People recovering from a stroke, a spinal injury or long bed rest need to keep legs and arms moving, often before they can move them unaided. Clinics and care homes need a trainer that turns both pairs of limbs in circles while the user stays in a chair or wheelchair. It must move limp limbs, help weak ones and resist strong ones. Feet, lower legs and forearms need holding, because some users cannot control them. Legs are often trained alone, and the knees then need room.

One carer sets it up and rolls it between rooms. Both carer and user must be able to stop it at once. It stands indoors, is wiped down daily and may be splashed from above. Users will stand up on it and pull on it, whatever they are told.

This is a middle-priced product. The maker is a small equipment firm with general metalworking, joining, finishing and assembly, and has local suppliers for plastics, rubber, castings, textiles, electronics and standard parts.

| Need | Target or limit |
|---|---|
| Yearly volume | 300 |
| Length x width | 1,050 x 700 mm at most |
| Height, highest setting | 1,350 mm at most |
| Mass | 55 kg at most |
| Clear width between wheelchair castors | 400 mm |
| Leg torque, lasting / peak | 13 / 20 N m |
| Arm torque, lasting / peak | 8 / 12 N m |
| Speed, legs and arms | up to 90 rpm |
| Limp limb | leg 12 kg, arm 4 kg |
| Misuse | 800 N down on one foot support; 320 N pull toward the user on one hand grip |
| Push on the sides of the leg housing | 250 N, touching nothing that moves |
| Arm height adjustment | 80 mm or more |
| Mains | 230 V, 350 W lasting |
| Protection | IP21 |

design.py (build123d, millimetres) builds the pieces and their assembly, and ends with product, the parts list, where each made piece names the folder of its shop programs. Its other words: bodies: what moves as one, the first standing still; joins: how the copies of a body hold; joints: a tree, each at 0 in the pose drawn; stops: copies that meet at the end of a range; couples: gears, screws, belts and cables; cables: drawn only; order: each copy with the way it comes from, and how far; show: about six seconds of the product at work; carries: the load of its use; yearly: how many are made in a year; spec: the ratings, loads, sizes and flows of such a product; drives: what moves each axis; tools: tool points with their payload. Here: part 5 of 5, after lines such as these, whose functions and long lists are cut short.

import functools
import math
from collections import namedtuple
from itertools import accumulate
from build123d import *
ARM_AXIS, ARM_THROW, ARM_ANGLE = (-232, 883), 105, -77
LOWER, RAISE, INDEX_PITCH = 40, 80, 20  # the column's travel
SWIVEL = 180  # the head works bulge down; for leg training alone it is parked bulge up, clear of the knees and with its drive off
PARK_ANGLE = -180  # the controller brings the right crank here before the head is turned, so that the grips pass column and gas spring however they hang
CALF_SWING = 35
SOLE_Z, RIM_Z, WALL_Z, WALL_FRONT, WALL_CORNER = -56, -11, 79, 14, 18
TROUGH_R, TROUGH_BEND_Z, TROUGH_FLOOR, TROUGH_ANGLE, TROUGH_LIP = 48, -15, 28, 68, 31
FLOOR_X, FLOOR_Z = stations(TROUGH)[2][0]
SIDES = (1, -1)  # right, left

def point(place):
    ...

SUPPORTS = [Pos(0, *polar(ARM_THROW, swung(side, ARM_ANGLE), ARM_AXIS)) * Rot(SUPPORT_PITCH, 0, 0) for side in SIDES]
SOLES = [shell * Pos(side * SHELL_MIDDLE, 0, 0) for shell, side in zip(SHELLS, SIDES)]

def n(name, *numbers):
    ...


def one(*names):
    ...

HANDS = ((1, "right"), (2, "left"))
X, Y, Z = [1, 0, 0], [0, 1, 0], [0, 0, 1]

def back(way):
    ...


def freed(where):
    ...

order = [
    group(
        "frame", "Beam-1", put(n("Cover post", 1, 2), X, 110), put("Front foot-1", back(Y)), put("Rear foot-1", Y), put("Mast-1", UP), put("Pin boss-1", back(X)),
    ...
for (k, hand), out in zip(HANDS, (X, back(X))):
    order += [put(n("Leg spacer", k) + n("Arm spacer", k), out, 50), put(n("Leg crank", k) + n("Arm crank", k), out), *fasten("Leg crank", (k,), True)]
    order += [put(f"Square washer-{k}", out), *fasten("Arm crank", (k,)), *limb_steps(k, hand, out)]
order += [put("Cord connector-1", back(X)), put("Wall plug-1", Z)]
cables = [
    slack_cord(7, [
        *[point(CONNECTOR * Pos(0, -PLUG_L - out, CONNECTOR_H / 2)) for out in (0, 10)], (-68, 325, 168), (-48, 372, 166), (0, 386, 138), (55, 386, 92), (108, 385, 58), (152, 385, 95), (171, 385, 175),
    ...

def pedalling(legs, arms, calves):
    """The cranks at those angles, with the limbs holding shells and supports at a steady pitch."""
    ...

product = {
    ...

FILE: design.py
    # Legs: 1.27 N m x 20 x 0.9 = 23 N m from the motor, held to 13 lasting and 20 peak. Arms: 0.32 N m x 30 x 0.85 = 8.1 N m. Both reach 90 rpm.
    # One limp leg alone asks 10.6 N m where the crank is level, and 7.5 rms through a turn; two balance each other. Without power both cranks turn freely.
    "drives": [
        {"joint": "leg crank", "by": one("Leg motor", "Leg motor shaft"), "rated": 13, "peak": 20, "speed": 540, "brake": False},
        {"joint": "arm crank", "by": one("Arm motor", "Arm motor shaft"), "rated": 8, "peak": 12, "speed": 540, "brake": False},
    ],
    "tools": [
        *[{"on": f"Sole-{k}", "at": point(SOLES[k - 1] * Pos(0, 0, SOLE_Z)), "payload_kg": 12} for k, _ in HANDS],
        *[{"on": f"Trough {hand}-1", "at": point(SUPPORTS[k - 1] * Pos(side * (FLOOR_X + TROUGH_FLOOR / 2), 0, FLOOR_Z)), "payload_kg": 4} for (k, hand), side in zip(HANDS, SIDES)],
    ],
    "carries": [{"on": n("Sole", 1, 2), "newtons": 400}, {"on": one("Trough right", "Trough left"), "newtons": 100}],  # the limbs; the user's chair carries the body
    "cables": cables,
    "order": order,
    "show": [
        {"move": freed("column") | freed("head") | pedalling(0, PARK_ANGLE - ARM_ANGLE, 0), "seconds": 0.5},
        {"move": {"column height": RAISE, "head swivel": SWIVEL}, "seconds": 1},
        {"move": {"column pin": 0, "head swivel": 0}, "seconds": 0.8},
        {"move": {"head pin": 0, "column clamp": 0, "head clamp": 0}, "seconds": 0.3},
        {"move": pedalling(-360, -360, -CALF_SWING / 2), "seconds": 1.6, "steady": True},
        {"move": pedalling(-720, -720, 0), "seconds": 1.6, "steady": True},
        {"move": pedalling(-540, -540, 0), "seconds": 1},
    ],
    "spec": {
        "size": [None, 868, 1090], "grams": 43000, "volts": 230, "watts": 350, "ip": 21,
        "loads": [
            {"joint": "leg crank", "newton_metres": 20}, {"joint": "arm crank", "newton_metres": 12},
            {"on": "Sole-1", "newtons": 800, "way": back(Z), "at": point(SOLES[0] * Pos(0, 0, SOLE_Z))},  # the user gets up on one pedal
            {"on": "Grip tube-1", "newtons": 320, "way": back(Y)},  # or draws the chair in by one grip
        ],
    },
}
